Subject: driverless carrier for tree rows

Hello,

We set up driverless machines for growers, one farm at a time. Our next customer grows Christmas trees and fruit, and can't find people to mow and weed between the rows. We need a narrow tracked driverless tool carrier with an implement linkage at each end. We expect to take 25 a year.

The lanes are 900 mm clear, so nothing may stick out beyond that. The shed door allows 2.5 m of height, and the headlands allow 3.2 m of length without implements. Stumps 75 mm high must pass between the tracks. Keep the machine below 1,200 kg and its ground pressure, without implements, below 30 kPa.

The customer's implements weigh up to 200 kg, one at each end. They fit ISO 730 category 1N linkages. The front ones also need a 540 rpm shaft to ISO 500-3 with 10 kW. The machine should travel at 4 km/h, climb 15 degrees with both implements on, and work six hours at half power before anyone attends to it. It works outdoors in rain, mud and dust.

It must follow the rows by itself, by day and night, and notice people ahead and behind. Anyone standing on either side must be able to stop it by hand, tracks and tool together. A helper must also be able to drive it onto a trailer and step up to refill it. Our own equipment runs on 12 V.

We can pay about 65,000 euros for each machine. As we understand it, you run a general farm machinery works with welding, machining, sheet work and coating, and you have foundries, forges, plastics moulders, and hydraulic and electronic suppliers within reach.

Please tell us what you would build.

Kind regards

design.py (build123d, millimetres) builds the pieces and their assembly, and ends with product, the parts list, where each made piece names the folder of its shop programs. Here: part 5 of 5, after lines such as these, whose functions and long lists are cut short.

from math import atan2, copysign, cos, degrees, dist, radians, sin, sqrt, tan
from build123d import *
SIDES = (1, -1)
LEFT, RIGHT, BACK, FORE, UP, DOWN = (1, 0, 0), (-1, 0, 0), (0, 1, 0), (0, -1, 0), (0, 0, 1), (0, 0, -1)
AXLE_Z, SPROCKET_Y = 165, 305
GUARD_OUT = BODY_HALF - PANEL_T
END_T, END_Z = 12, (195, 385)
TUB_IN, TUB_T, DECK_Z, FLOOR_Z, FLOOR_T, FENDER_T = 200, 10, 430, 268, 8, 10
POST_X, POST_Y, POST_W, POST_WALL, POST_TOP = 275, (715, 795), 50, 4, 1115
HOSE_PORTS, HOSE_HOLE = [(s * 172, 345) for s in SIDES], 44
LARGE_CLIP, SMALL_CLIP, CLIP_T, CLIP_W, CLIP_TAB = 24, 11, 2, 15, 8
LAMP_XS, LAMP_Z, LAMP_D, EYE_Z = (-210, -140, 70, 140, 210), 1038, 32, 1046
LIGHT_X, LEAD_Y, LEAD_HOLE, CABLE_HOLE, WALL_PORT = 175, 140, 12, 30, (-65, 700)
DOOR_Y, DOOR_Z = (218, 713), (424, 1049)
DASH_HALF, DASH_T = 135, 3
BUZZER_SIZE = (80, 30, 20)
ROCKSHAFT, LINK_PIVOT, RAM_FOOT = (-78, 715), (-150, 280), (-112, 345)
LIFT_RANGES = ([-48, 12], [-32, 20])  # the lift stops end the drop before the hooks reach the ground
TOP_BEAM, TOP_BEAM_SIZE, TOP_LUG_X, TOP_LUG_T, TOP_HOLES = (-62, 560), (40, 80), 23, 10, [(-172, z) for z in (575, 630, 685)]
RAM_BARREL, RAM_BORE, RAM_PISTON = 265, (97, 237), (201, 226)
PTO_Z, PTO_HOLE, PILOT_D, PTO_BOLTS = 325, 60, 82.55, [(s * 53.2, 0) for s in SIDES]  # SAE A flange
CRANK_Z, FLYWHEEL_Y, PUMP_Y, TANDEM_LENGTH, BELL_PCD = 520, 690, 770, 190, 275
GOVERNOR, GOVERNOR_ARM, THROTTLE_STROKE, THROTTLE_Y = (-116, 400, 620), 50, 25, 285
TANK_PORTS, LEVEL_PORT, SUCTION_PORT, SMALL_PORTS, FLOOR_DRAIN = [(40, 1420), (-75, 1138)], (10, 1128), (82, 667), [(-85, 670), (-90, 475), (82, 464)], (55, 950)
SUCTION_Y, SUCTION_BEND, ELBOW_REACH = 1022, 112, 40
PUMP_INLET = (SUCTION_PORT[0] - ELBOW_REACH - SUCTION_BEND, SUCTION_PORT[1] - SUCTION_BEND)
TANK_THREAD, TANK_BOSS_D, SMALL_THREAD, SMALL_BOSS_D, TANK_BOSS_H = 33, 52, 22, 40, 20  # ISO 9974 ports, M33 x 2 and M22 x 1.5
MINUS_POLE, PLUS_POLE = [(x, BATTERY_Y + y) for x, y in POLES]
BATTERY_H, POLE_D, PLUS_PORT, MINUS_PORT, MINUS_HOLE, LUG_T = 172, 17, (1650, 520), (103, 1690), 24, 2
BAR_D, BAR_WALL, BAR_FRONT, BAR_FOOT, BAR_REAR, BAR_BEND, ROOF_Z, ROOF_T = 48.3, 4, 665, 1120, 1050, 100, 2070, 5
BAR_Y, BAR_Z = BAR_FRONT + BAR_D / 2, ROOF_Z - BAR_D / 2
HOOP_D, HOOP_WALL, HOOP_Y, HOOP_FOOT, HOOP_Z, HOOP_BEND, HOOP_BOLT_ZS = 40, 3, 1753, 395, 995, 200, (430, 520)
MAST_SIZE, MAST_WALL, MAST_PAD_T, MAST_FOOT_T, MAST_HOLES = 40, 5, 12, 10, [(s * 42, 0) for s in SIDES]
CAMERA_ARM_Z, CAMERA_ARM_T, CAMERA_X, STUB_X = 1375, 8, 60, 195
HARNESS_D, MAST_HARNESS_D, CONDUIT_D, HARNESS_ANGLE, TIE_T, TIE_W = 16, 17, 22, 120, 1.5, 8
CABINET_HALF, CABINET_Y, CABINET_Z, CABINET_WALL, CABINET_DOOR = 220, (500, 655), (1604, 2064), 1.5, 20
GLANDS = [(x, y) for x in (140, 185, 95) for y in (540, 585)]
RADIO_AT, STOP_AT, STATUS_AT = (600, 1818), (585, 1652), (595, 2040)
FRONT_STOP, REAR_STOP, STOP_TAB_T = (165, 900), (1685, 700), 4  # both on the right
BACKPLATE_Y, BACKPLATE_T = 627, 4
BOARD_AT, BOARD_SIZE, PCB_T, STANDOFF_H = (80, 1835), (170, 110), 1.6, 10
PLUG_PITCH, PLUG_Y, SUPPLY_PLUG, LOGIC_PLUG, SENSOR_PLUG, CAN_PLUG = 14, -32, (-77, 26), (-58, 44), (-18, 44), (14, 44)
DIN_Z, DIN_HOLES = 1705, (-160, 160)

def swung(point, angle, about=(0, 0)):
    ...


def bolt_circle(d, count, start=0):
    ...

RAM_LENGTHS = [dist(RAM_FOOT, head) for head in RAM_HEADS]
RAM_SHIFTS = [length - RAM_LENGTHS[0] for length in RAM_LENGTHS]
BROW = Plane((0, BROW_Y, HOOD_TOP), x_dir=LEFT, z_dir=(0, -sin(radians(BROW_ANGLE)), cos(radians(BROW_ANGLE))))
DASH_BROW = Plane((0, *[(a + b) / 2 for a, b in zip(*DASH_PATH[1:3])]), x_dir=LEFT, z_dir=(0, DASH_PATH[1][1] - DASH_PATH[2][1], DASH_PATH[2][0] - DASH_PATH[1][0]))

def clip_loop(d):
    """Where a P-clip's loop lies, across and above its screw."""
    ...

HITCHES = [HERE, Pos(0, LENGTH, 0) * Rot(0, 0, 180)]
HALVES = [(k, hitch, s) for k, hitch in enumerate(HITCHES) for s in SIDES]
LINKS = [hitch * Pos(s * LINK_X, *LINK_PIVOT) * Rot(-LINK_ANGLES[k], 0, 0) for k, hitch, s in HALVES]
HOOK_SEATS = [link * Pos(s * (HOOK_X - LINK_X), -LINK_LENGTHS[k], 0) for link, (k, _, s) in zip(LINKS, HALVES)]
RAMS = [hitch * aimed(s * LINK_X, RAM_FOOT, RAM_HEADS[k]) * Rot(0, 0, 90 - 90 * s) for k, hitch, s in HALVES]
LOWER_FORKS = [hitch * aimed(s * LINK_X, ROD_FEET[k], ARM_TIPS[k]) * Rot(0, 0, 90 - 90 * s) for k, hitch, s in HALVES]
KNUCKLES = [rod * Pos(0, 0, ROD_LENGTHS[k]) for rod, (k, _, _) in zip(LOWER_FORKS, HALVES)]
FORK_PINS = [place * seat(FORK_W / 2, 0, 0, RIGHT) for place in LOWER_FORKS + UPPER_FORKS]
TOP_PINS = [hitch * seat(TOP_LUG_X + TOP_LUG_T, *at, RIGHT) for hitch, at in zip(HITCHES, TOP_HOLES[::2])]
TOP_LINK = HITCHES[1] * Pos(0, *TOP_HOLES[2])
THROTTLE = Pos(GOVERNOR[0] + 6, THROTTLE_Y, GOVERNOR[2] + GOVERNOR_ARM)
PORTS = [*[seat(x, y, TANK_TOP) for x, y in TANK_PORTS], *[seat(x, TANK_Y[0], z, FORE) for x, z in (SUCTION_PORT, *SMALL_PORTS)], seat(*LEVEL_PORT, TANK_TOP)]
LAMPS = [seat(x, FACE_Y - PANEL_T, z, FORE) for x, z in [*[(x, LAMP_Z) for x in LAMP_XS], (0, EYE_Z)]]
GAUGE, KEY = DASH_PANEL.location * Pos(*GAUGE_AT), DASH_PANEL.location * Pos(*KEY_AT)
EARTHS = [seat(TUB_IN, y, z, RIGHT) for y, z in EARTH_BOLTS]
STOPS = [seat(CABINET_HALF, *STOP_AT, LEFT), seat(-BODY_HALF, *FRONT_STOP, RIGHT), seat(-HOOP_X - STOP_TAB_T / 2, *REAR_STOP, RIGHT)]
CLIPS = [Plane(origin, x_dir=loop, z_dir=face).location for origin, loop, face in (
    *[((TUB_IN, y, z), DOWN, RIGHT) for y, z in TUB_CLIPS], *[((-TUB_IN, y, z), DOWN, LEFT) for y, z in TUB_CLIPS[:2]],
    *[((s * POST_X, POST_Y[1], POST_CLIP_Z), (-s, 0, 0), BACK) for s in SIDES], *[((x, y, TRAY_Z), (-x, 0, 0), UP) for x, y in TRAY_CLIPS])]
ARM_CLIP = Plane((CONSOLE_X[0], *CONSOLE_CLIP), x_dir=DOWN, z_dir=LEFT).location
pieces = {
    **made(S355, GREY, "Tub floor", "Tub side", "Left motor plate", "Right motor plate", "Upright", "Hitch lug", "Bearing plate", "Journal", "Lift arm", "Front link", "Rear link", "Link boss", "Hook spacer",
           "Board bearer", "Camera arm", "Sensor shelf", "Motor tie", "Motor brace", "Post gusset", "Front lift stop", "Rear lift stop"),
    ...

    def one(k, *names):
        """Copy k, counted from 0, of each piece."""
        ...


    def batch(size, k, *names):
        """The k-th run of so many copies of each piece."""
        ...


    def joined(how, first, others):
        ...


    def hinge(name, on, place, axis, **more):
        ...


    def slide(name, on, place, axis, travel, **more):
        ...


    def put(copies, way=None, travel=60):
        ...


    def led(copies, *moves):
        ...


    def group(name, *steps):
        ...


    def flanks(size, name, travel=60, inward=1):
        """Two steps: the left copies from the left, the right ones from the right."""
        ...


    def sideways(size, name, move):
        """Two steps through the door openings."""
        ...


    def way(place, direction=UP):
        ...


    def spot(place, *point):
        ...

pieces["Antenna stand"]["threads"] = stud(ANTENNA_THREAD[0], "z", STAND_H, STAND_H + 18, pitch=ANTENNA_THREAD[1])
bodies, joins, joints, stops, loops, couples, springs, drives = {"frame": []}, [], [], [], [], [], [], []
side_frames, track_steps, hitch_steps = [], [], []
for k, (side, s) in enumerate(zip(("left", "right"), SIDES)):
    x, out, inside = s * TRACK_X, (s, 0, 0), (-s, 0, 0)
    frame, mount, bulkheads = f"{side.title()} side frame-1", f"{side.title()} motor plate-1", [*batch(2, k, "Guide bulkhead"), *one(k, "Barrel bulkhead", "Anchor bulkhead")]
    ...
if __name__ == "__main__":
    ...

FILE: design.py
    # Linkages
    for k, (end, hitch) in enumerate(zip(("front", "rear"), HITCHES)):
        lift, axis, ahead = f"{end} lift", way(hitch, RIGHT), way(hitch, FORE)
        base, beam, tube = one(k, "Hitch base", "Hitch beam", "Rock tube")
        bodies[lift] = [tube, *one(k, "Sensor magnet"), *batch(2, k, "Journal"), *batch(4, k, "Lift arm", "Arm pin", "Arm nut")]
        joints += [hinge(lift, "frame", spot(hitch, 0, *ROCKSHAFT), axis, range=LIFT_RANGES[k])]
        # Both cylinders lift, at their limit of 170 bar on their shortest lever, though only one is named; the brake is their load-holding valves
        drives += [{"joint": lift, "by": one(2 * k, "Lift barrel", "Lift ram"), "rated": 1580, "peak": 1580, "speed": 23, "brake": True}]
        joins += [[f"Journal-{k + 2}", f"Sensor magnet-{k + 1}", "glue"], *joined("weld", f"End plate-{k + 1}", batch(4, k, "End nut"))]
        joins += joined("weld", base, batch(2, k, "Upright", "Hitch lug")) + joined("weld", beam, batch(2, k, "Upright", "Top lug")) + joined("weld", tube, batch(2, k, "Journal") + batch(4, k, "Lift arm"))
        arms, rests, outs = batch(4, k, "Lift arm"), batch(2, 0, f"{end.title()} lift stop"), [way(hitch, (s, 0, 0)) for s in SIDES]
        joins += [[upright, rest, "weld"] for upright, rest in zip(batch(2, k, "Upright"), rests)]
        stops += [{"joint": lift, "at": LIFT_RANGES[k][0], "between": [arms[0], rests[0]]}]
        steps = [put(base), put(batch(2, k, "Upright", "Hitch lug"), ahead), put(beam, ahead, 150), put(batch(2, k, "Top lug"), ahead), put(rests, ahead), *[put("Holder tab-1", DOWN)] * k,
                 group(f"{end} rockshaft", put(tube), *[put(arms[i], outs[i // 2], 100) for i in (1, 0, 2, 3)], *[put(one(2 * k + i, "Journal"), outs[i]) for i in (0, 1)]), put(f"@{end} rockshaft", UP, 150)]
        for h, (side, out) in enumerate(zip(("left", "right")[::1 - 2 * k], outs), 2 * k):
            link, cylinder, piston, rod = (f"{end} {side} {name}" for name in ("link", "cylinder", "piston", "lift rod"))
            bar, inside, along_rod = f"{end.title()} link-{h % 2 + 1}", tuple(-v for v in out), way(LOWER_FORKS[h])
            boss, bush, spacer, hook, barrel, ram = one(h, "Link boss", "Link bush", "Hook spacer", "Hook", "Lift barrel", "Lift ram")
            bodies |= {link: [bar, boss, bush, spacer, hook, *one(h + 4, "Grease nipple"), *one(h % 2, "Hitch ball") * k], cylinder: [barrel], piston: [ram],
                       rod: [*one(h, "Knuckle", "Upper fork", "Lower fork", "Upper stud", "Lower stud", "Sleeve", "Lock lever", "Fork pin", "Fork nut"), *one(h + 4, "Fork pin", "Fork nut")]}  # the knuckle's cross pin also lets the rod sway
            stroke = [bore - face - RAM_SHIFTS[k] for bore, face in zip(RAM_BORE, RAM_PISTON)]
            joints += [hinge(link, "frame", LINKS[h].position, axis), hinge(cylinder, "frame", RAMS[h].position, axis),
                       slide(piston, cylinder, spot(RAMS[h], 0, 0, RAM_BARREL), way(RAMS[h]), stroke), hinge(rod, lift, KNUCKLES[h].position, axis)]
            loops += [{"between": [piston, lift], "at": spot(RAMS[h], 0, 0, RAM_LENGTHS[k]), "axis": list(axis)}, {"between": [rod, link], "at": list(LOWER_FORKS[h].position), "axis": list(axis)}]
            joins += [*joined("weld", bar, [boss, spacer]), [spacer, hook, "weld"], [boss, bush, "press"], [*one(h, "Bearing plate", "Rock bush"), "press"], *joined("snap", hook, one(h % 2, "Hitch ball") * k)]  # a sprung catch
            joins += [[*one(h, "Upper fork", "Upper stud"), "weld"], [*one(h, "Lower fork", "Lower stud"), "weld"]]
            steps += [group(f"{end} {side} bearing", put(one(h, "Bearing plate")), put(one(h, "Rock bush"), out), put(one(h, "Grease nipple"), UP)), put(f"@{end} {side} bearing", out), put(batch(4, h, "Plate bolt"), out),
                      group(link, put(bar), put(boss, out, 80), put(spacer, out), put(hook, out), put(bush, out, 80), put(one(h + 4, "Grease nipple"), way(LINKS[h], FORE), 20)), put(f"@{link}", ahead, 150),
                      led([barrel, ram], way(hitch, (0, -150, 150)), way(hitch, (0, -250, 400))),
                      group(f"{rod} head", put(one(h, "Upper stud")), put(one(h, "Upper fork"), along_rod)),
                      group(rod, put(one(h, "Lower fork")), *[put(copy, along_rod, 90) for copy in (*one(h, "Lower stud", "Lock lever", "Sleeve"), f"@{rod} head", *one(h, "Knuckle"))],
                            put(one(h + 4, "Fork pin"), way(FORK_PINS[h + 4], DOWN), 70), put(one(h + 4, "Fork nut"), way(FORK_PINS[h + 4]), 30)),
                      led(f"@{rod}", way(LOWER_FORKS[h], (0, 0, 110)), way(hitch, (0, -100, 300))),
                      put([*batch(2, h, "Base pin", "Arm pin"), *one(h, "Fork pin")], out, 130), put([*batch(2, h, "Base nut", "Arm nut"), *one(h, "Fork nut")], inside, 30)]
        steps += [put(one(k, "Sensor magnet"), RIGHT), put(one(k, "Angle sensor"), RIGHT), put(batch(2, k, "Sensor screw"), RIGHT)]
        hitch_steps += [group(f"{end} linkage", *steps), put(f"@{end} linkage", ahead, 200), put(batch(4, k, "Base bolt"), ahead), put(batch(2, k, "Hose grommet"), ahead)]

    bodies |= {"front top pin": one(0, "Top pin", "Linchpin", "Linchpin ring"), "top link": ["Upper ball end-1", "Ball end-1", "Top sleeve-1", "Lock lever-5"],
               "power take-off": ["PTO shaft-1"], "throttle": ["Throttle rod-1"], "governor": ["Governor lever-1"], "cabinet door": ["Cabinet door-1", *batch(2, 0, "Cabinet lock")]}
    joints += [hinge("front top pin", "frame", (0, *TOP_HOLES[0]), LEFT, holds_by="hand"),  # it lies loose in its lugs behind its linchpin
               hinge("cabinet door", "frame", (CABINET_HALF, CABINET_Y[0], sum(CABINET_Z) / 2), UP, range=[0, 120], holds_by="hand"),  # two quarter-turn locks keep it shut
               hinge("top link", "frame", TOP_LINK.position, LEFT, range=[0, 160], holds_by=["Link holder-1", "Top sleeve-1"]), hinge("power take-off", "frame", (0, END_T, PTO_Z), BACK),
               slide("throttle", "frame", spot(THROTTLE, -20, 30, 0), BACK, [0, THROTTLE_STROKE]), hinge("governor", "frame", GOVERNOR, RIGHT)]
    loops += [{"type": "slot", "between": ["governor", "throttle"], "at": [GOVERNOR[0] - 2, GOVERNOR[1], GOVERNOR[2] + GOVERNOR_ARM], "axis": list(LEFT), "along": list(UP)}]
    stops += [{"joint": "throttle", "at": end, "between": ["Throttle case-1", "Throttle rod-1"]} for end in (0, THROTTLE_STROKE)]
    drives += [{"joint": "power take-off", "by": ["PTO motor-1", "PTO shaft-1"], "rated": 183, "peak": 229, "speed": 3240},
               {"joint": "throttle", "by": ["Throttle case-1", "Throttle rod-1"], "rated": 100, "peak": 100, "speed": 25, "brake": True}]

    joins += joined("weld", "Tub floor-1", batch(2, 0, "Tub side", "End plate")) + [["End plate-1", "Front frame-1", "weld"], *joined("weld", "Rear wall-1", ["End plate-2", *batch(2, 0, "Wall rib")])]
    for k in (0, 1):
        tub, fender, guard, post, rail, door = one(k, "Tub side", "Fender", "Rear guard", "Post", "Hood rail", "Side door")
        joins += joined("weld", tub, [fender, *batch(2, 0, "End plate", "Cross beam"), *batch(2, k, "Engine bracket")]) + joined("weld", fender, [guard, post, *one(k, "Front guard")])
        joins += joined("weld", guard, [*one(k, "Corner bumper"), *batch(3, k, "Board bearer")]) + joined("weld", rail, ["Front frame-1", post, *batch(2, 0, "Hood bow")])
        joins += [[gusset, other, "weld"] for gusset in batch(2, k, "Post gusset") for other in (post, fender, tub)] + [[*one(k, "Louvred cover", "Louvre screen"), "weld"]]
        joins += joined("weld", post, [guard, *one(k, "Front guard"), *batch(2, k, "Socket cheek")]) + joined("weld", f"Socket web-{k + 1}", batch(2, k, "Socket cheek"))
        joins += joined("weld", door, [*batch(2, k, "Door hook"), *one(k, "Door screen")]) + joined("snap", door, batch(2, k, "Door latch"))
    joins += [["Post-1", "Console bracket-1", "weld"], *joined("weld", "Armrest bracket-1", ["Post-2", "Armrest shelf-1"]),
              *joined("weld", "Tank shell-1", ["Tank base-1", *batch(4, 0, "Small boss"), *batch(2, 0, "Tank side"), *batch(3, 0, "Tank boss"), *one(0, "Return pipe", "Suction pipe", "Lid bar")]),
              *joined("weld", "Tank base-1", batch(2, 0, "Tank side")), *joined("weld", "Tank baffle-1", batch(2, 0, "Tank side")),
              ["PTO shield-1", "Shield plate-1", "weld"], ["Hitch beam-2", "Holder tab-1", "weld"], ["Grille-1", "Grille bar-1", "weld"], ["Lamp strip-1", "Grille bar-2", "weld"],
              *[[wall, strip, "weld"] for wall in one(0, "Console outer wall", "Console inner wall") for strip in one(0, "Console top", "Console bottom")],
              *joined("weld", "Dash shell-1", batch(2, 0, "Dash side")), *joined("weld", "Roll bar-1", [*batch(2, 0, "Cabinet bar"), "Roof plate-1", "Camera arm-1"]),
              *joined("weld", "Hoop-1", ["Mast pad-1", "Stop tab-1", *batch(4, 0, "Crush sleeve")]), *joined("weld", "Mast-1", ["Mast foot-1", "Spine-1"]),
              *[[*one(k, "Post", "Post cap"), "press"] for k in (0, 1)], *joined("press", "Roll bar-1", batch(2, 0, "Bar cap")),
              *joined("press", "Hoop-1", batch(2, 0, "Hoop cap")), *joined("press", "Spine-1", batch(2, 0, "Spine cap")),
              *joined("clamp", "Battery-1", ["Main fuse-1", "Minus clamp-1"]), ["Pump hood-1", "Hood trim-1", "clamp"], ["Hitch base-1", "PTO cap-1", "press"], ["Hitch base-2", "Base plug-1", "press"],
              *joined("tie", "Roll bar-1", batch(2, 0, "Bar tie", "Conduit tie")), *joined("tie", "Mast-1", batch(3, 0, "Mast tie")), *joined("tie", "Spine-1", ["Mast tie-4", "Mast tie-5"]),
              *joined("snap", "DIN rail-1", one(0, "Backup battery", "Converter", "Safety relay", "Fuse terminals"))]

    order = [
        put("Tub floor-1"), *flanks(1, "Tub side"), put(batch(2, 0, "Cross beam"), LEFT, 500), put("End plate-1", FORE), put("End plate-2", BACK),
        put(batch(4, 0, "End nut"), BACK), put(batch(4, 1, "End nut"), FORE), put(batch(4, 0, "Engine bracket"), UP, 100),
        *side_frames, put("Motor brace-1", DOWN), *flanks(1, "Fender", 120), put(batch(2, 0, "Post"), UP), put(batch(4, 0, "Post gusset"), UP),
        *flanks(1, "Front guard"), *flanks(1, "Rear guard"), *flanks(1, "Corner bumper"), put(batch(6, 0, "Board bearer"), UP),
        put(["Front frame-1", "Rear wall-1"], UP), put(batch(2, 0, "Wall rib"), FORE), *flanks(1, "Hood rail"), put(batch(2, 0, "Hood bow"), UP),
        put(batch(4, 0, "Socket cheek"), UP, 100), put(batch(2, 0, "Socket web"), UP, 250), put(["Console bracket-1", "Armrest bracket-1"], BACK), put("Armrest shelf-1", UP),
        put(batch(2, 0, "Post cap"), UP, 220), put("Wall grommet-1", BACK), put("Floor trim-1", UP), put(batch(2, 0, "Earth lug"), UP), led(batch(2, 0, "Earth bolt"), (-100, 0, 0), (0, 0, 900)), *track_steps,
        *[led([f"{name}-{n}" for n in numbers], (-100 * s, 0, 0), (0, 0, 900)) for numbers, s in zip(((1, 2, 3), (4, 5)), SIDES) for name in ("Large clip", "Clip screw")],
        put("Small adaptor-4", UP), put(["Drain cap-1", "Skid plate-1"], DOWN, 80), put(batch(3, 0, "Skid screw", "Brace screw"), DOWN, 30),
        led(["PTO motor-1", "PTO shaft-1"], (0, 260, 0), (0, 0, 900)), put(batch(2, 0, "PTO screw"), BACK, 40),
        led("Cooler-1", (0, 150, 0), (0, 0, 700)), *sideways(2, "Cooler screw", (0, 40, 0)), put(batch(4, 0, "Engine mount"), UP),
        *[led(batch(2, k, "Mount nut"), (0, 0, -30), (-100 * s, 40, 0), (0, 0, 900)) for k, s in enumerate(SIDES)],
        group("engine", put(["Engine-1", "Governor lever-1"]), put(["Throttle case-1", "Throttle rod-1"], RIGHT), put(batch(2, 0, "Throttle screw"), RIGHT), put("Fuel filter-1", DOWN, 30),
              put("Coupling-1", BACK), put(batch(3, 0, "Coupling screw"), BACK), put("Bell housing-1", BACK, 100), put(batch(4, 0, "Bell screw"), BACK),
              put("Tandem pump-1", BACK), put(batch(2, 0, "Pump screw"), BACK, 40), put("Gear pump-1", BACK), put(batch(2, 1, "Pump screw"), BACK, 40)),
        led("@engine", (0, 0, 3), (0, 40, 0), (0, 0, 170), (0, 560, 0), (0, 0, 800)), *sideways(2, "Mount bolt", (0, 0, 35)),
        led("Silencer-1", (0, 0, 10), (300, 0, 0)), led("Air cleaner-1", (0, 0, 10), (-300, 0, 0)), put(batch(4, 0, "Manifold screw"), UP, 30),
        *[led(copies, (0, 0, 220), (-120 * s, 0, 0), (0, 0, 700))
          for copies, s in (("Tool valves-1", 1), (batch(2, 0, "Valve screw"), 1), ("Drive valves-1", -1), (batch(2, 1, "Valve screw"), -1), ("Pressure filter-1", -1))],
        led("Fuel tank-1", (24, 87, 0), (0, 0, 900)), put(batch(4, 0, "Fuel tank bolt"), UP), put("Tray-1", UP), put(batch(4, 0, "Tray bolt"), UP),
        put(["Large clip-6", "Large clip-7"], BACK), put(["Clip screw-6", "Clip screw-7"], BACK), put(["Large clip-8", *batch(2, 0, "Small clip")], UP), put(["Clip screw-8", *batch(2, 4, "Clip screw")], UP),
        group("oil tank", put("Tank shell-1"), put(["Return pipe-1", "Lid bar-1"], DOWN, 330), led("Suction pipe-1", (0, 15, 0), (100, 0, 0)), *flanks(1, "Tank side"), put("Tank baffle-1", DOWN, 220),
              put("Tank base-1", DOWN), put([*batch(2, 0, "Tank boss"), "Small boss-4"], UP), put(["Tank boss-3", *batch(3, 0, "Small boss")], FORE),
              put(one(0, "Return filter", "Breather cap", "Level switch", "Tank lid"), UP, 170), put("Lid bolt-1", UP), put(["Suction adaptor-1", *batch(3, 0, "Small adaptor")], FORE)),
        put("@oil tank", UP, 400), put(batch(4, 0, "Tank screw"), UP), put("Battery-1", UP, 400), put(batch(2, 0, "Battery clamp"), UP), put(batch(2, 0, "Clamp screw"), UP),
        put(["Main fuse-1", "Minus clamp-1", "Tray grommet-1"], UP), put("Battery cover-1", UP, 400), put(batch(2, 0, "Box screw"), UP), put("Cover grommet-1", LEFT, 30), *flanks(1, "Footboard", 200), put(batch(6, 0, "Footboard screw"), UP),
        group("pump hood", put("Pump hood-1"), put("Hood trim-1", FORE, 130)), led("@pump hood", (0, 0, 102), (0, 290, 0), (0, 0, 700)), *flanks(2, "Bay screw"), put("Fuel cap-1", UP),
        *[step for k, s in enumerate(SIDES) for step in (group(f"cover {k + 1}", put(one(k, "Louvred cover")), put(one(k, "Louvre screen"), (-s, 0, 0))), put(f"@cover {k + 1}", (s, 0, 0)))], *flanks(4, "Cover screw"),
        group("grille", put("Grille-1"), put("Grille bar-1", FORE)), put("@grille", FORE), put(batch(6, 0, "Grille screw"), FORE),
        group("right corner", put("Right corner panel-1"), put(one(1, "Stop box", "Stop button"), RIGHT), put(batch(2, 0, "Stop screw"), LEFT)),
        put("Left corner panel-1", LEFT), put("@right corner", RIGHT), *flanks(4, "Corner screw"), put(batch(2, 0, "Panel screw"), FORE),
        *[step for k, s in enumerate(SIDES) for step in (
            group(f"door {k + 1}", put(one(k, "Side door")), put([*batch(2, k, "Door hook"), *one(k, "Door screen")], (-s, 0, 0)), put(one(k, "Screen screw"), (s, 0, 0)), put(one(k, "Screen nut"), (-s, 0, 0))),
            {**led(f"@door {k + 1}", (0.4 * s, 0, 19), (100 * s, 0, 0)), "turn": {"at": [s * GUARD_OUT, DOOR_Y[1], DOOR_Z[0]], "axis": [0, s, 0], "angle": 1.1}},
            put(batch(2, k, "Door latch"), (s, 0, 0)), led(batch(2, k, "Latch tongue"), (-20 * s, 0, 0), (0, 0, 400)))],
        group("lamp strip", put("Lamp strip-1"), put("Grille bar-2", FORE), put([*batch(5, 0, "Round lamp", "Lamp lens"), "Front camera-1"], FORE), put(batch(6, 0, "Lamp nut"), BACK)),
        group("dash", put("Dash shell-1"), *flanks(1, "Dash side"), led("Buzzer-1", tuple(-30 * DASH_BROW.z_dir), (0, 0, -250)), put(batch(2, 0, "Buzzer screw"), tuple(DASH_BROW.z_dir)),
              led(batch(2, 0, "Buzzer nut"), tuple(-30 * DASH_BROW.z_dir), (0, 0, -250)), put(["Engine gauge-1", "Key switch-1"], way(GAUGE)), led(["Gauge nut-1", "Neck nut-1"], way(GAUGE, (0, 0, -60)), (0, 0, -250))),
        group("hood", put("Hood-1"), put("@lamp strip", DOWN), put(batch(5, 0, "Brow screw"), tuple(BROW.z_dir)), put(batch(5, 0, "Brow nut"), tuple(-BROW.z_dir)),
              put("@dash", BACK), put(batch(4, 0, "Dash screw"), FORE), led(batch(4, 0, "Dash nut"), (0, 20, 0), (0, 0, -250))),
        put("@hood", UP, 600), put(batch(2, 0, "Hood screw", "Hood grommet"), UP), put(batch(2, 0, "Light nut"), UP), put(batch(2, 0, "Work light", "Light lens"), UP),
        group("console", put("Console outer wall-1"), put("Console top-1", RIGHT), put("Console bottom-1", RIGHT, 150), put("Console inner wall-1", RIGHT), put(["Isolator-1", "Armrest pad-1"], UP),
              put(batch(2, 0, "Pad screw"), DOWN, 30), led("Isolator nut-1", (0, 0, -40), (-10, -100, -40), (0, 0, -150)),
              led("Large clip-9", (45, 0, 0), (0, 0, -200)), put("Console screw-1", RIGHT), led("Console nut-1", (50, 0, 0), (0, 0, -200))),
        put("@console", LEFT, 200), put(batch(4, 0, "Console bolt"), LEFT), put("Armrest pad-2", UP), put(batch(2, 1, "Pad screw"), DOWN, 30), put("Fuse box-1", LEFT), led(batch(2, 0, "Ear screw"), (90, 0, 0), (0, 0, 400)),
        group("roll bar", put("Roll bar-1"), put(batch(2, 0, "Bar cap"), DOWN), put(batch(2, 0, "Cabinet bar"), FORE), put("Roof plate-1", UP), put("Camera arm-1", RIGHT),
              put(["Antenna stand-1", "Beacon-1", "Whip aerial-1", "Row camera-1"], UP), put(one(0, "Lidar", "Lidar window"), UP), put(["Front stand screw-1", "Stub aerial-1", "Camera nut-1", *batch(4, 0, "Roof screw")], DOWN),
              put("Front antenna-1", UP)),
        put("@roll bar", UP, 250), put(batch(2, 0, "Socket spacer"), UP, 180), *flanks(3, "Socket bolt", 110),
        *[led(batch(3, k, "Socket nut"), (-35 * s, 0, 0), (0, -300, 0), (0, 0, 1200)) for k, s in enumerate(SIDES)], put(batch(2, 0, "Clamp knob"), FORE),
        group("hoop", put("Hoop-1"), put("Mast pad-1", UP), *flanks(2, "Crush sleeve"), put("Stop tab-1", FORE), put(batch(2, 0, "Hoop cap"), DOWN),
              put(one(2, "Stop box", "Stop button"), RIGHT), put(batch(2, 1, "Stop screw"), LEFT)),
        put("@hoop", UP, 450), *flanks(2, "Hoop bolt", 80), *flanks(2, "Hoop nut", 30, -1),

        group("mast", put("Mast-1"), put("Mast foot-1", DOWN), put("Spine-1", UP), put("Spine cap-1", FORE), put("Spine cap-2", BACK),
              put(batch(2, 0, "Sensor shelf"), BACK), put(batch(4, 0, "Shelf screw"), BACK), put("Sensor shelf-3", FORE),
              put(batch(2, 2, "Shelf screw"), FORE), put(one(1, "Lidar", "Lidar window"), UP), put(batch(2, 1, "Unit bolt"), DOWN, 20), put(["Radar-1", "Remote control-1"], LEFT, 150),
              put(batch(2, 0, "Unit bolt") + batch(2, 2, "Unit bolt"), DOWN, 20), put(["Antenna stand-2", "Inertial unit-1"], UP), put(["Rear stand screw-1", "Rear camera-1"], DOWN, 70),
              put([*batch(2, 1, "Ear screw"), "Camera nut-2"], UP), put("Rear antenna-1", UP), put("Rear lamp-1", BACK), put(batch(2, 2, "Ear screw"), BACK)),
        put("@mast", BACK, 200), put(batch(2, 0, "Mast bolt"), UP, 30), put(batch(2, 0, "Spine bolt"), UP, 80), put(batch(2, 0, "Spine nut"), DOWN),
        group("backplate", put("Backplate-1"), put([*one(0, "Navigation computer", "Satellite receiver", "Safety controller", "DIN rail"), *batch(6, 0, "Standoff")], FORE), put(batch(8, 0, "Module screw"), FORE),
              put("Valve board-1", FORE), put(batch(6, 0, "Board screw"), FORE), put(one(0, "Backup battery", "Converter", "Safety relay", "Fuse terminals"), FORE)),
        group("cabinet", put("Cabinet-1"), put(batch(len(GLANDS), 0, "Gland"), DOWN), put("Radio receiver-1", LEFT), put(["Stop box-1", "Stop button-1"], LEFT), put(batch(4, 0, "Wall screw"), RIGHT),
              put("@backplate", FORE, 250), put(batch(4, 0, "Backplate screw"), FORE), put("Status lamp-1", LEFT), led("Neck nut-2", (-25, 0, 0), (0, -60, -30), (0, -200, 0)),
              put(["Cabinet door-1", *batch(2, 0, "Cabinet lock")], FORE)),
        put("@cabinet", FORE, 300), put(batch(4, 0, "Cabinet bolt"), BACK), {"put": batch(2, 0, "Bar tie", "Conduit tie") + batch(5, 0, "Mast tie"), "in_place": "tied"},
        *hitch_steps, group("shield", put("PTO shield-1"), put("Shield plate-1", BACK)), put("@shield", FORE, 220), put(batch(4, 0, "Shield bolt"), FORE, 180),
        put("PTO cap-1", FORE, 180), put(["Base plug-1", "Link holder-1"], BACK), put(batch(2, 0, "Holder screw"), UP, 250), put(batch(2, 0, "Hitch ball"), way(HOOK_SEATS[2], (0, 0.4, 1)), 100),
        group("top link", put("Top sleeve-1"), put("Upper ball end-1", UP), put("Lock lever-5", DOWN), put("Ball end-1", DOWN, 80)), put("@top link", BACK, 100),
        *[step for k, pin in enumerate(TOP_PINS) for step in (put(one(k, "Top pin"), way(pin, DOWN), 95), put(one(k, "Linchpin"), way(pin, BACK), 40), put(one(k, "Linchpin ring"), way(pin), 25))],
    ]

    def lead(d, finish, *points, ends_on="frame", ends=None):
        """A hose or cable that runs smoothly through the points; ends are its headings at rigid fittings."""
        legs = [(Vector(b) - Vector(a)).normalized() for a, b in zip(points, points[1:])]
        first, last = ends or (legs[0], legs[-1])
        headings = [first, *[(a + b).normalized() for a, b in zip(legs, legs[1:])], last]
        return {"d": d, "finish": finish, "through": [[body, list(p), list(h)] for body, p, h in zip(["frame"] * len(legs) + [ends_on], points, headings)]}

    def clipped(clip, heading, u=0, v=0, d=LARGE_CLIP):
        """Straight through a clip's loop, at u, v from its middle."""
        x, z = clip_loop(d)
        return [tuple(Vector(spot(clip, x + u, 0, z + v)) + Vector(heading) * run) for run in (-2 * CLIP_W, -CLIP_W / 2, CLIP_W / 2, 2 * CLIP_W)]

    def down_post(k, u, v):
        """Down through the clip behind post k into the pump bay."""
        return [*clipped(CLIPS[5 + k], DOWN, u, v), *[(SIDES[k] * (x - u), y + v, z) for x, y, z in ((220, 824, 795), (208, 826, 745))]]

    def on_bar(d, *heights):
        return [(*swung(((BAR_D + d) / 2 + TIE_T, 0), HARNESS_ANGLE, (POST_X, BAR_Y)), z) for z in heights]

    def socket(x, y):
        """The mouth of a socket on the valve board."""
        return (BOARD_AT[0] + x, BACKPLATE_Y - STANDOFF_H - PCB_T - 8, BOARD_AT[1] + y)

    def through_gland(k, u=0, v=0):
        """Down through gland k, at u, v from its middle."""
        x, y = swung((u, v), 0, GLANDS[k])
        return [(x, y - 15, CABINET_Z[0] + 70), *[(x, y, CABINET_Z[0] + z) for z in (15, -10, -32)]]

    def from_cabinet(k, inside, u=0, v=0):
        """From a unit in the cabinet out through gland k."""
        out = through_gland(k, u, v)
        return [inside, (inside[0] + 0.3 * (out[0][0] - inside[0]), 507, inside[2] - 25), *out]

    HOSE, SHEATH, RED, GREEN, BLUE = "black rubber", "#15171a plastic", "#a8442f plastic", "#4f8a66 plastic", "#5c93b4 plastic"
    DOWN_LEG = [(222, 650, 1480), (228, 715, 1425), (222, 745, 1340), (205, 790, 1200), (200, 825, 1100)]
    TO_VALVES = [(150, 640, 1490), (165, 722, 1400), (160, 740, 1260), (155, 810, 1140), (150, 850, 820), (140, 860, 720)]
    SOLENOID_TAILS = [[(0, 872, 695), (-150, 960, 690), (-225, 985, 660), (-244, 985, 610)], [(200, 965, 670), (244, 985, 610)],  # brake, power take-off
                      *[[(30 + 55 * s, y, 675), (58 * s, y, 624)] for y in (825, 905) for s in SIDES],  # pumps
                      *[[(205, y + 5 * s, 670), (244, y + 5 * s, 610)] for y in (885, 935) for s in SIDES]]  # lifts
    LAMP_BACKS = [spot(lamp, 0, 0, -20) for lamp in LAMPS[:-1]]
    ON_MAST, ROOF_FORK = (MAST_SIZE + MAST_HARNESS_D) / 2 + TIE_T, (232, 768, 1980)
    TO_MAST = [(140, 900, 2000), (60, 1050, 2005), (33, 1150, 2038), *[(ON_MAST, y, ROOF_Z - MAST_SIZE / 2) for y in (1215, 1245, 1565, 1600)]]
    SPINE_FORK, MAST_TOP_FORK, MAST_FORK, BAY_FORK = (ON_MAST, 1690, 2030), (ON_MAST, HOOP_Y, 1940), (ON_MAST, HOOP_Y, 1400), (0, 770, 700)
    BAR_FORK, STOP_FORK, ENGINE_FORK = (248, 716, 1450), (-30, 790, 690), (-170, 760, 712)
    LIFT_LINES = [[(204, 870, 462), (180, 860, 425), (184, 825, 362), *clipped(CLIPS[1], FORE), *clipped(CLIPS[0], FORE), (178, 290, 342)],
                  [(204, 955, 462), (178, 1000, 410), (180, 1150, 345), *clipped(CLIPS[2], BACK), (172, 1480, 345), (168, 1560, 345)]]
    LIFT_BRANCHES = [[(173, 170, 345)], [(140, 220, 350), (0, 200, 352), (-130, 175, 348), (-172, 100, 345)], [(145, 1615, 345), (60, 1636, 345), (-115, 1640, 345), (-160, 1660, 345)], [(172, 1640, 345)]]
    SUCTION_ARC = [swung((0, SUCTION_BEND), angle, (SUCTION_PORT[0] - ELBOW_REACH, PUMP_INLET[1])) for angle in (0, 30, 60, 90)]
    TO_NOSE = [(-150, 740, 850), (-225, 680, 995), (-226, 600, 1022), (-226, 260, 1032)]
    TO_TAIL = [(-150, 900, 640), (-195, 1045, 490), (-208, 1085, 460), (-210, 1130, 452), (-205, 1230, 450), (-178, 1330, 452), (-140, 1480, 470)]

    def lift_hose(h, v):
        """From the tee through the end plate to port v of cylinder h's load-holding valve."""
        k, hitch, s = HALVES[h]
        x, z = HOSE_PORTS[h % 2]
        run = [LIFT_LINES[k][-1], *LIFT_BRANCHES[h], *[spot(hitch, x, y, z) for y in (45, 15, -14)],
               *[spot(hitch, s * u, y, w) for u, y, w in ((169, -46, 353), (155, -63, 394), (141, -77, 433 + 5 * v))]]
        return lead(12, HOSE, *[(x, y, z + 7 * v) for x, y, z in run], spot(RAMS[h], -38, 15 * s, 97 + 12 * v), ends_on=f"{('front left', 'front right', 'rear right', 'rear left')[h]} cylinder")

    # Oil. Each half of the tandem pump drives one track motor in a closed loop, 33 l/min at 3000 rpm. Its charge pump draws from the tank and feeds the loops
    # and the brake release through the pressure filter. Leak oil runs from the motors through the pump's case to the tank.
    # The gear pump sends 57 l/min through the tool valves (lifts, power take-off), the cooler and the return filter, and back under the oil's surface.
    # It takes 67 N m at its relief, of the engine's 78. The controller eases the swash plates when the engine's speed sags, so travel has the power that the tool leaves.
    # A lift rises under pressure and sinks by its weight: "down" opens its load-holding valves by the pilot line and drains it to the tank. Held on, that is float.
    hoses = [
        *[lead(17, HOSE, (40 * s, y, 535), (115 * s, y, 505), (155 * s, y - 50, 385), (150 * s, 700, 310), (125 * s, 620, 296), (88 * s, 520, 262), (72 * s, 430, 212), (62 * s, 345, 197), (108 * s, 305, 197))
          for s, y in ((1, 825), (-1, 905))],  # pumps to track motors
        *[lead(17, HOSE, (40 * s, y, 480), (90 * s, y, 450), (112 * s, y - 60, 360), (110 * s, 700, 305), (85 * s, 620, 298), (52 * s, 530, 258), (40 * s, 440, 160), (58 * s, 345, 133), (108 * s, 305, 133))
          for s, y in ((1, 825), (-1, 905))],  # and back
        *[lead(9, HOSE, (-204, 865 + 10 * s, 450), (-180, 850 + 10 * s, 420), (-150, 800 + 10 * s, 300), (-40 + 10 * s, 690, 285), (14 * s, 590, 285), (14 * s, 500, 240), (15 * s, 400, 175), (50 * s, 315, 165), (108 * s, 305, 165))
          for s in SIDES],  # brake release
        *[lead(11, HOSE, (108 * s, 337, 165), (75 * s, 365, 168), (40 * s, 440, 205), (30 * s, 520, 265), (45 * s, 620, 292), (58 * s, 740, 330), (62 * s, 790, 420), (40 * s, 798, 465)) for s in SIDES],  # motors' leak oil
        lead(23, HOSE, (-40, 865, 575), (-100, 880, 590), (-108, 945, 650), (-88, 1005, 669), spot(PORTS[3], 0, 0, TANK_BOSS_H + 32), ends=(RIGHT, BACK)),  # pump case to tank
        lead(36, HOSE, *[(x, SUCTION_Y, z) for x, z in SUCTION_ARC], ends=(RIGHT, DOWN)),  # tank to gear pump
        lead(17, HOSE, spot(PORTS[5], 0, 0, TANK_BOSS_H + 32), (78, 995, 455), (64, 956, 405), (*FLOOR_DRAIN, FLOOR_Z + 32), ends=(FORE, DOWN)),  # tank to the drain cap
        lead(23, HOSE, spot(PORTS[4], 0, 0, TANK_BOSS_H + 32), (-102, 985, 478), (-88, 932, 492), (-40, 912, 505), ends=(FORE, LEFT)),  # tank to charge pump
        lead(23, HOSE, (40, 1020, CRANK_Z), (120, 1010, 515), (204, 1005, 475)),  # gear pump to tool valves
        *[lead(13, HOSE, (-40, 935, 552 + v), (-120, 945, 535 + v), (-204, 960, 468 + v)) for v in (-9, 9)],  # charge pump to its filter and back
        lead(9, HOSE, (-204, 890, 485), (-130, 870, 500), (-40, 860, 510)),  # brake valve to pump case
        lead(23, HOSE, (218, 850, 500), (216, 835, 552), (205, 770, 590), (185, 680, 605), (150, 570, 645), (128, 450, 625), (128, 370, 605), (140, 280, 580), (200, 170, 510), (210, 102, 495),
             ends=(UP, FORE)),  # to the cooler, clear of the tailpipe
        lead(23, HOSE, (-210, 102, 495), (-200, 165, 470), (-182, 215, 395), (-184, 290, 344), *clipped(CLIPS[3], BACK), *clipped(CLIPS[4], BACK), (-186, 880, 360), (-186, 955, 432), (-188, 1030, 452),
             *clipped(CLIPS[7], BACK), (-139, 1275, 474), (-136, 1320, 550), (-137, 1345, 700), (-133, 1372, 775), (-90, 1412, 824), (-6, 1420, 830), ends=(BACK, LEFT)),  # cooler to return filter
        *[lead(12, HOSE, *[(x, y, z + 7 * v) for x, y, z in line]) for line in LIFT_LINES for v in SIDES],  # lift and pilot lines, each to a tee
        *[lift_hose(h, v) for h in range(4) for v in SIDES],
        *[lead(23, HOSE, (204, 915 + 14 * s, 480), (150, 915 + 14 * s, 440), (60 + 20 * s, 890, 350), (20 * s, 780, 322), (20 * s, 400, 322), (20 * s, 174, PTO_Z)) for s in SIDES],  # power take-off
        lead(28, HOSE, (-90, 265, 830), (-150, 245, 865), (-188, 185, 930), (-190, 102, 945)),  # coolant
        lead(28, HOSE, (-110, 255, 560), (-160, 205, 530), (-172, 102, 512)),
        *[lead(8, HOSE, (-112, 1060 + v, 423), (-116, 1035 + v, 455), (-135, 960, 480 + v), (-170 + v, 800, 520), (-215 + v, 640, 700), (-205, 560 + v, 755), (-175, 535 + v, 761)) for v in (0, 10)],  # fuel feed and return
    ]

    # Supply. Battery 12 V 45 Ah > 200 A fuse on its pole > isolator > starter, alternator (40 A) and fuse box (60 A), all on 25 mm2; minus and the engine are bolted to bare spots of the tub.
    # Cabinet rail, 12 V 20 A on 6 mm2: fuse box > fuse terminals. It has a red and a black lead; every other thin lead carries its own return.
    # Logic rail, 12 V 10 A: converter and backup battery > computer, receiver, safety controller, lidars, radar, cameras, inertial unit, radio, and the valve board's processor and sensors.
    # Valve rail, 12 V 8 A: fuse terminals > safety relay > valve board > four pump solenoids, four lift, one power take-off, one brake release (1.2 A each, six at a time at most).
    # The board switches each coil's plus and measures its current; at a current that it did not ask for, the safety controller opens the relay.
    # Fuel rail, 12 V 1.5 A: the relay's second output > the engine's fuel solenoid, which lets it run only while it is fed.
    # Any of the three stop buttons, or the safety controller (radio stop, front camera, radar, tilt, low oil), opens both channels of the relay:
    # the pumps centre, the brakes close, and the power take-off and the engine stop. The tooth sensors stay alive and confirm the standstill.
    # Tooth and angle sensors go to the valve board, cameras and lidars to the computer, and the three antennas to the receiver.
    # Throttle (1.25 A, on a 3 A fuse), gauge, buzzer, lamps, starter and glow plugs are fed by the fuse box, which is on CAN with throttle and gauge. The fan is belt-driven.
    cables = [
        lead(11, SHEATH, (245, 1390, 1062), (240, 1345, 1015), (205, 1240, 1035), *clipped(ARM_CLIP, FORE, 6), (205, 990, 1072), (232, 900, 1072), (248, 830, 1005), *down_post(0, 0, 6), (200, 865, 630), (172, 935, 515),
             (160, 1005, 452), (162, 1100, 446), *clipped(CLIPS[8], BACK, d=SMALL_CLIP), *clipped(CLIPS[9], BACK, d=SMALL_CLIP), (170, 1500, 452), (174, 1600, 490),
             *[(x, *PLUS_PORT) for x in (140, 124, 116)], (97, 1650, 555), (92, 1650, 605), (60, 1647, 623), (15, 1647, 622), (0, PLUS_POLE[1] - 15, 619)),  # isolator to main fuse, under the footboard
        lead(11, SHEATH, (65, MINUS_POLE[1], 618), (92, 1538, 606), (98, 1590, 515), (102, 1670, 485), *[(*MINUS_PORT, z) for z in (450, 425)], (140, 1690, 388), spot(EARTHS[1], 0, 9, 6)),  # battery to chassis
        lead(11, SHEATH, (110, 618, 520), (160, 625, 490), (180, 650, 450), spot(EARTHS[0], 0, -9, 6)),  # engine to chassis
        lead(11, RED, (262, 1395, 1062), (256, 1350, 1022), (212, 1240, 1046), *clipped(ARM_CLIP, FORE, -6), (205, 990, 1084), (232, 895, 1083), (248, 820, 1012), *down_post(0, 0, -6),
             (203, 780, 680), (195, 690, 640), (180, 590, 570), (150, 545, 550)),  # isolator to starter
        lead(11, RED, (160, 295, 690), (165, 350, 660), (165, 420, 577)),  # alternator
        lead(11, RED, (-230, 890, 1020), (-238, 855, 975), *down_post(1, -6, 0), (-170, 815, 705), (-40, 815, 725), (120, 740, 690), (148, 660, 645), (150, 600, 595), (135, 545, 560)),  # fuse box to starter
        lead(9, SHEATH, (-218, 905, 1020), (-226, 862, 972), *down_post(1, 6, 0), ENGINE_FORK, (-130, 680, 720), (-110, 615, 720)),  # fuse box to starter solenoid, glow plugs and senders
        lead(4, SHEATH, ENGINE_FORK, (-120, 880, 715), (0, 1000, 712), (10, 1068, 706), (10, 1087, 730), (10, 1088, 785), spot(PORTS[6], 0, -15, TANK_BOSS_H + 22)),  # oil level switch
        lead(5, SHEATH, (-232, 925, 1020), (-234, 868, 968), *down_post(1, 0, 8), (-215, 760, 670), (-215, 500, 640), (-190, 300, 660), (-148, 280, 670)),  # throttle: supply and CAN
        lead(6, SHEATH, (-245, 880, 1020), (-246, 848, 982), *down_post(1, 0, -8), (-160, 790, 700), BAY_FORK),  # fuse box to the CAN line
        *[lead(6, finish, *from_cabinet(3, (90 + v, 577, DIN_Z), v), (215 + v, 590, 1535 - v), (268 + v, 610, 1545 - v), (262 + v, 640, 1600), (232, 645 + v, 1560), *[(x + v, y, z) for x, y, z in DOWN_LEG],
               (150, 870, 985 + v), (-120, 900, 980 + v), (-201, 925 + v, 1040)) for finish, v in ((RED, 4), (SHEATH, -4))],  # cabinet supply, with its drip loop
        *[lead(4.5, (GREEN, SHEATH)[n // 5], *from_cabinet(n // 5, socket((n - 4.5) * PLUG_PITCH, PLUG_Y - 2), u, v), *[(x + u, y + v + 16 * (n // 5), z) for x, y, z in TO_VALVES], *tail)
          for n, (tail, (u, v)) in enumerate(zip(SOLENOID_TAILS, 2 * bolt_circle(9, 5)))],  # two-core leads to the solenoids, five to a gland
        lead(4.5, GREEN, *from_cabinet(0, (52, 527, 1712)), *TO_VALVES, (60, 820, 705), (-105, 705, 695), (-124, 640, 690), (-110, 612, 690)),  # safety relay to fuel solenoid
        lead(4.5, SHEATH, *from_cabinet(1, (52, 527, 1695)), *[(x, y + 16, z) for x, y, z in TO_VALVES], (60, 835, 692), STOP_FORK),  # stop circuit, in series through
        lead(4.5, SHEATH, STOP_FORK, *[(x + 6, y, z) for x, y, z in TO_NOSE], (-245, 195, 1012), (-262, 168, 935), (-278, 165, 903), tuple(STOPS[1].position)),  # the front button
        lead(4.5, SHEATH, STOP_FORK, *[(x, y, z + 6) for x, y, z in TO_TAIL], (-138, 1600, 610), (-180, 1662, 688), (-235, *REAR_STOP), tuple(STOPS[2].position)),  # and the rear one
        *[lead(d, SHEATH, *from_cabinet(k, unit)[:3]) for k, d, unit in (
            (2, 13, socket(*SENSOR_PLUG)), (2, 8, (-12, 562, 1935)), (2, 4, (-50, 582, 1790)), (4, 7, (-85, 582, 1785)),
            (4, 14, (-40, 562, 1930)), (5, 11, (120, 582, 1955)))],  # harnesses to valve board, computer (cameras, mast), safety controller (front camera, radar) and receiver
        lead(HARNESS_D, SHEATH, *through_gland(2), (190, 590, 1500), (212, 680, 1480), BAR_FORK),  # sensor, camera and CAN harness, and its branches:
        lead(HARNESS_D, SHEATH, BAR_FORK, *on_bar(HARNESS_D, 1410, 1398, 1325, 1312), (257, 738, 1290), (244, 766, 1264), (205, 800, 1200), (186, 820, 1100), (178, 845, 800), (150, 830, 720), BAY_FORK),
        *[lead(5, SHEATH, BAY_FORK, (165 * s, 740, 620), (170 * s, 720, 400), (135 * s, 620, 330), (98 * s, 500, 275), (108 * s, 450, 200), (165 * s, 440, 168), (206 * s, 440, AXLE_Z)) for s in SIDES],  # tooth sensors
        lead(5, SHEATH, BAY_FORK, (-172, 735, 620), (-166, 705, 400), (-162, 600, 345), (-160, 260, 322), (-182, 110, 340), *[(-182, y, 345) for y in (40, 15, -16)], (-186, -36, 385), (-200, -24, 460),
             (-235, -22, 530), (-254, -60, 640), (-254, -78, 695)),  # front angle sensor
        lead(5, SHEATH, BAY_FORK, *TO_TAIL, (-130, 1660, 660), (-65, 1710, 700), (-65, 1745, 700), (-170, 1758, 680), (-238, 1762, 668), (-256, 1800, 668), (-254, 1818, 695)),  # rear angle sensor
        lead(5, SHEATH, BAY_FORK, *TO_NOSE, (-150, 130, 1040), (-15, 80, EYE_Z), spot(LAMPS[-1], 0, 0, -20)),  # front camera
        *[lead(d, SHEATH, *through_gland(k), *run, *on_bar(CONDUIT_D, 1565)) for k, d, run in (
            (4, HARNESS_D, [(100, 572, 1515), (150, 680, 1490), (228, 722, 1508)]),  # six leads for the mast
            (5, 14, [(104, 612, 1530), (155, 690, 1512), (226, 722, 1525)]))],  # three antenna cables from the receiver, with the leads of front lidar and beacon
        *[lead(5, SHEATH, *from_cabinet(5, unit)[:2], (78, 512, 1720), through_gland(5)[0]) for unit in ((-68, 562, 1930), (-60, 582, 1805))],  # those two, from computer and safety controller
        lead(CONDUIT_D, SHEATH, *on_bar(CONDUIT_D, 1565, 1595, 1865, 1895, 1920), ROOF_FORK),  # all eleven in a conduit up the roll bar
        lead(MAST_HARNESS_D, SHEATH, ROOF_FORK, *TO_MAST, SPINE_FORK, MAST_TOP_FORK, (ON_MAST, HOOP_Y, 1900), MAST_FORK),  # mast harness, and its branches:
        lead(7, BLUE, MAST_FORK, (35, 1790, 1330), (20, 1850, 1295), (10, 1872, 1290)),  # rear lidar
        lead(7, BLUE, MAST_FORK, (32, 1740, 1260), (45, 1660, 1160), (48, 1700, 1110), (45, 1780, 1150), (20, 1828, 1165)),  # radar
        lead(5, SHEATH, MAST_FORK, (30, 1725, 1365), (20, 1683, 1355)),  # charging holder of the radio set
        lead(5, SHEATH, (ON_MAST, HOOP_Y, 1600), (42, 1785, 1560), (35, 1810, 1540)),  # rear lamp
        lead(4, SHEATH, SPINE_FORK, (42, 1680, 2060), (30, 1680, 2090)),  # inertial unit
        lead(4, SHEATH, MAST_TOP_FORK, (30, 1780, 1965), (15, 1800, 1990)),  # rear camera
        lead(5, SHEATH, (250, 600, 1764), (252, 615, 1730), (245, 638, 1690), (240, 638, 1600), (205, 665, 1450), (STUB_X, BAR_Y, CAMERA_ARM_Z - 1)),  # radio to stub aerial
        lead(4, SHEATH, BAR_FORK, (150, 730, 1420), (88, 700, 1410)),  # row camera
        *[lead(5, SHEATH, ROOF_FORK, (x + 0.3 * (215 - x), 830, 2040), (x, 810, 2095), *end)
          for x, end in ((-135, [(-135, 662, 2085)]), (170, [(170, 750, 2090)]), (200, [(245, 727, 2085)]), (0, [(0, 650, 2095), (0, 558, 2115)]))],  # front lidar, beacon, whip, front antenna
        lead(5, SHEATH, SPINE_FORK, (32, 1800, 2045), (38, 1875, 2095)),  # rear antenna
        *[lead(6, SHEATH, (-230 + v, 870, 1020), (-228 + v, 845, 995), (-243, 815, 990 + v), (-243, 770, 992 + v), (-238, 700, 1005 + v), (-235, 600, 1025 + v), (-235, 260, 1035 + v), *tail) for v, tail in (
            (0, [(-230, 120, 1038), (-216, 60, LAMP_Z), (-216, 21, LAMP_Z)]),
            (7, [(-205, 195, 1048), (-130, 175, 1052), (100, 160, 1055), (160, 145, 1068), *[(LIGHT_X, LEAD_Y, z) for z in (1110, 1142)], (LIGHT_X, 132, 1165), (LIGHT_X, 113, 1175)]),
            (14, [(-220, 185, 1058), (-190, 150, 1075), *[(-LIGHT_X, LEAD_Y, z) for z in (1110, 1142)], (-LIGHT_X, 132, 1165), (-LIGHT_X, 113, 1175)]))],  # fuse box to round lamps and work lights
        *[lead(6, SHEATH, (a[0] + 6, *a[1:]), (a[0] + 18, 48, a[2]), (b[0] - 18, 48, b[2]), (b[0] - 6, *b[1:])) for a, b in zip(LAMP_BACKS, LAMP_BACKS[1:])],  # from lamp to lamp
        *[lead(6, SHEATH, (-201, 950, 1040), (-150, 940, 995), (-90, 900, 1000), spot(unit, 0, 0, -70), spot(unit, 0, 0, -25)) for unit in (GAUGE, KEY)],
        lead(4, SHEATH, (-90, 900, 1000), (-40, 870, 1060), (0, 860, 1170), spot(DASH_BROW.location, 0, 0, -DASH_T - BUZZER_SIZE[2])),  # buzzer
        lead(6, SHEATH, (CABINET_HALF, *STOP_AT), (200, 583, 1655), (150, 510, 1670), (60, 503, 1685), (38, 527, 1695)),  # stop button to relay
        lead(5, SHEATH, (CABINET_HALF, *RADIO_AT), (195, 595, 1820), (150, 540, 1840), (-40, 540, 1850), (-70, 582, 1850)),  # radio to controller
        lead(4, SHEATH, (206, *STATUS_AT), (180, 560, 2020), (20, 530, 1900), (-70, 550, 1880), (-90, 582, 1875)),  # status lamp
        *[lead(4, finish, a, ((2 * a[0] + b[0]) / 3, 500, (2 * a[2] + b[2]) / 3), ((a[0] + 2 * b[0]) / 3, 500, (a[2] + 2 * b[2]) / 3), b) for finish, a, b in (
            (RED, (80, 577, 1720), (-10, 537, 1720)), (RED, (-30, 537, 1700), (-120, 517, 1700)), (RED, (100, 577, 1725), (30, 527, 1715)), (RED, (45, 527, 1725), socket(*SUPPLY_PLUG)),
            (RED, (-25, 537, 1725), (-110, 562, 1935)), (RED, (-35, 537, 1725), (-120, 582, 1800)), (SHEATH, (-60, 582, 1820), socket(*CAN_PLUG)), (SHEATH, (-140, 582, 1860), (-140, 562, 1970)),
            (RED, (-15, 537, 1728), socket(*LOGIC_PLUG)), (SHEATH, (-12, 562, 1990), (90, 582, 1990)), (SHEATH, (-70, 582, 1795), (25, 527, 1728)))],  # between the units in the cabinet
    ]

    product = {
        "name": "Narrow tracked driverless tool carrier",
        "yearly": 25,
        "pieces": pieces, "bodies": bodies, "joins": joins, "joints": joints, "stops": stops, "loops": loops, "couples": couples, "springs": springs, "drives": drives,
        "rolls": {"along": list(FORE), "wheels": [["left sprocket", "Sprocket-1"], ["right sprocket", "Sprocket-2"]]},  # they roll inside the tracks, which lie on the ground
        "tools": [{"on": f"Hook-{h + 1}", "at": list(hook.position), "payload_kg": 100} for h, hook in enumerate(HOOK_SEATS)],
        "carries": [{"on": batch(2, k, "Hook"), "newtons": 2000} for k in (0, 1)],
        "cables": hoses + cables, "order": order,
        "show": [{"move": {"throttle": 25, "front lift": -45}, "seconds": 1.5},
                 {"move": {"roll": 900, "power take-off": 1440, "rear lift": -30}, "seconds": 3, "steady": True},
                 {"move": {"front lift": 0, "rear lift": 0, "throttle": 0}, "seconds": 1.5}],
        "spec": {"grams": 1100000, "volts": 12},
    }
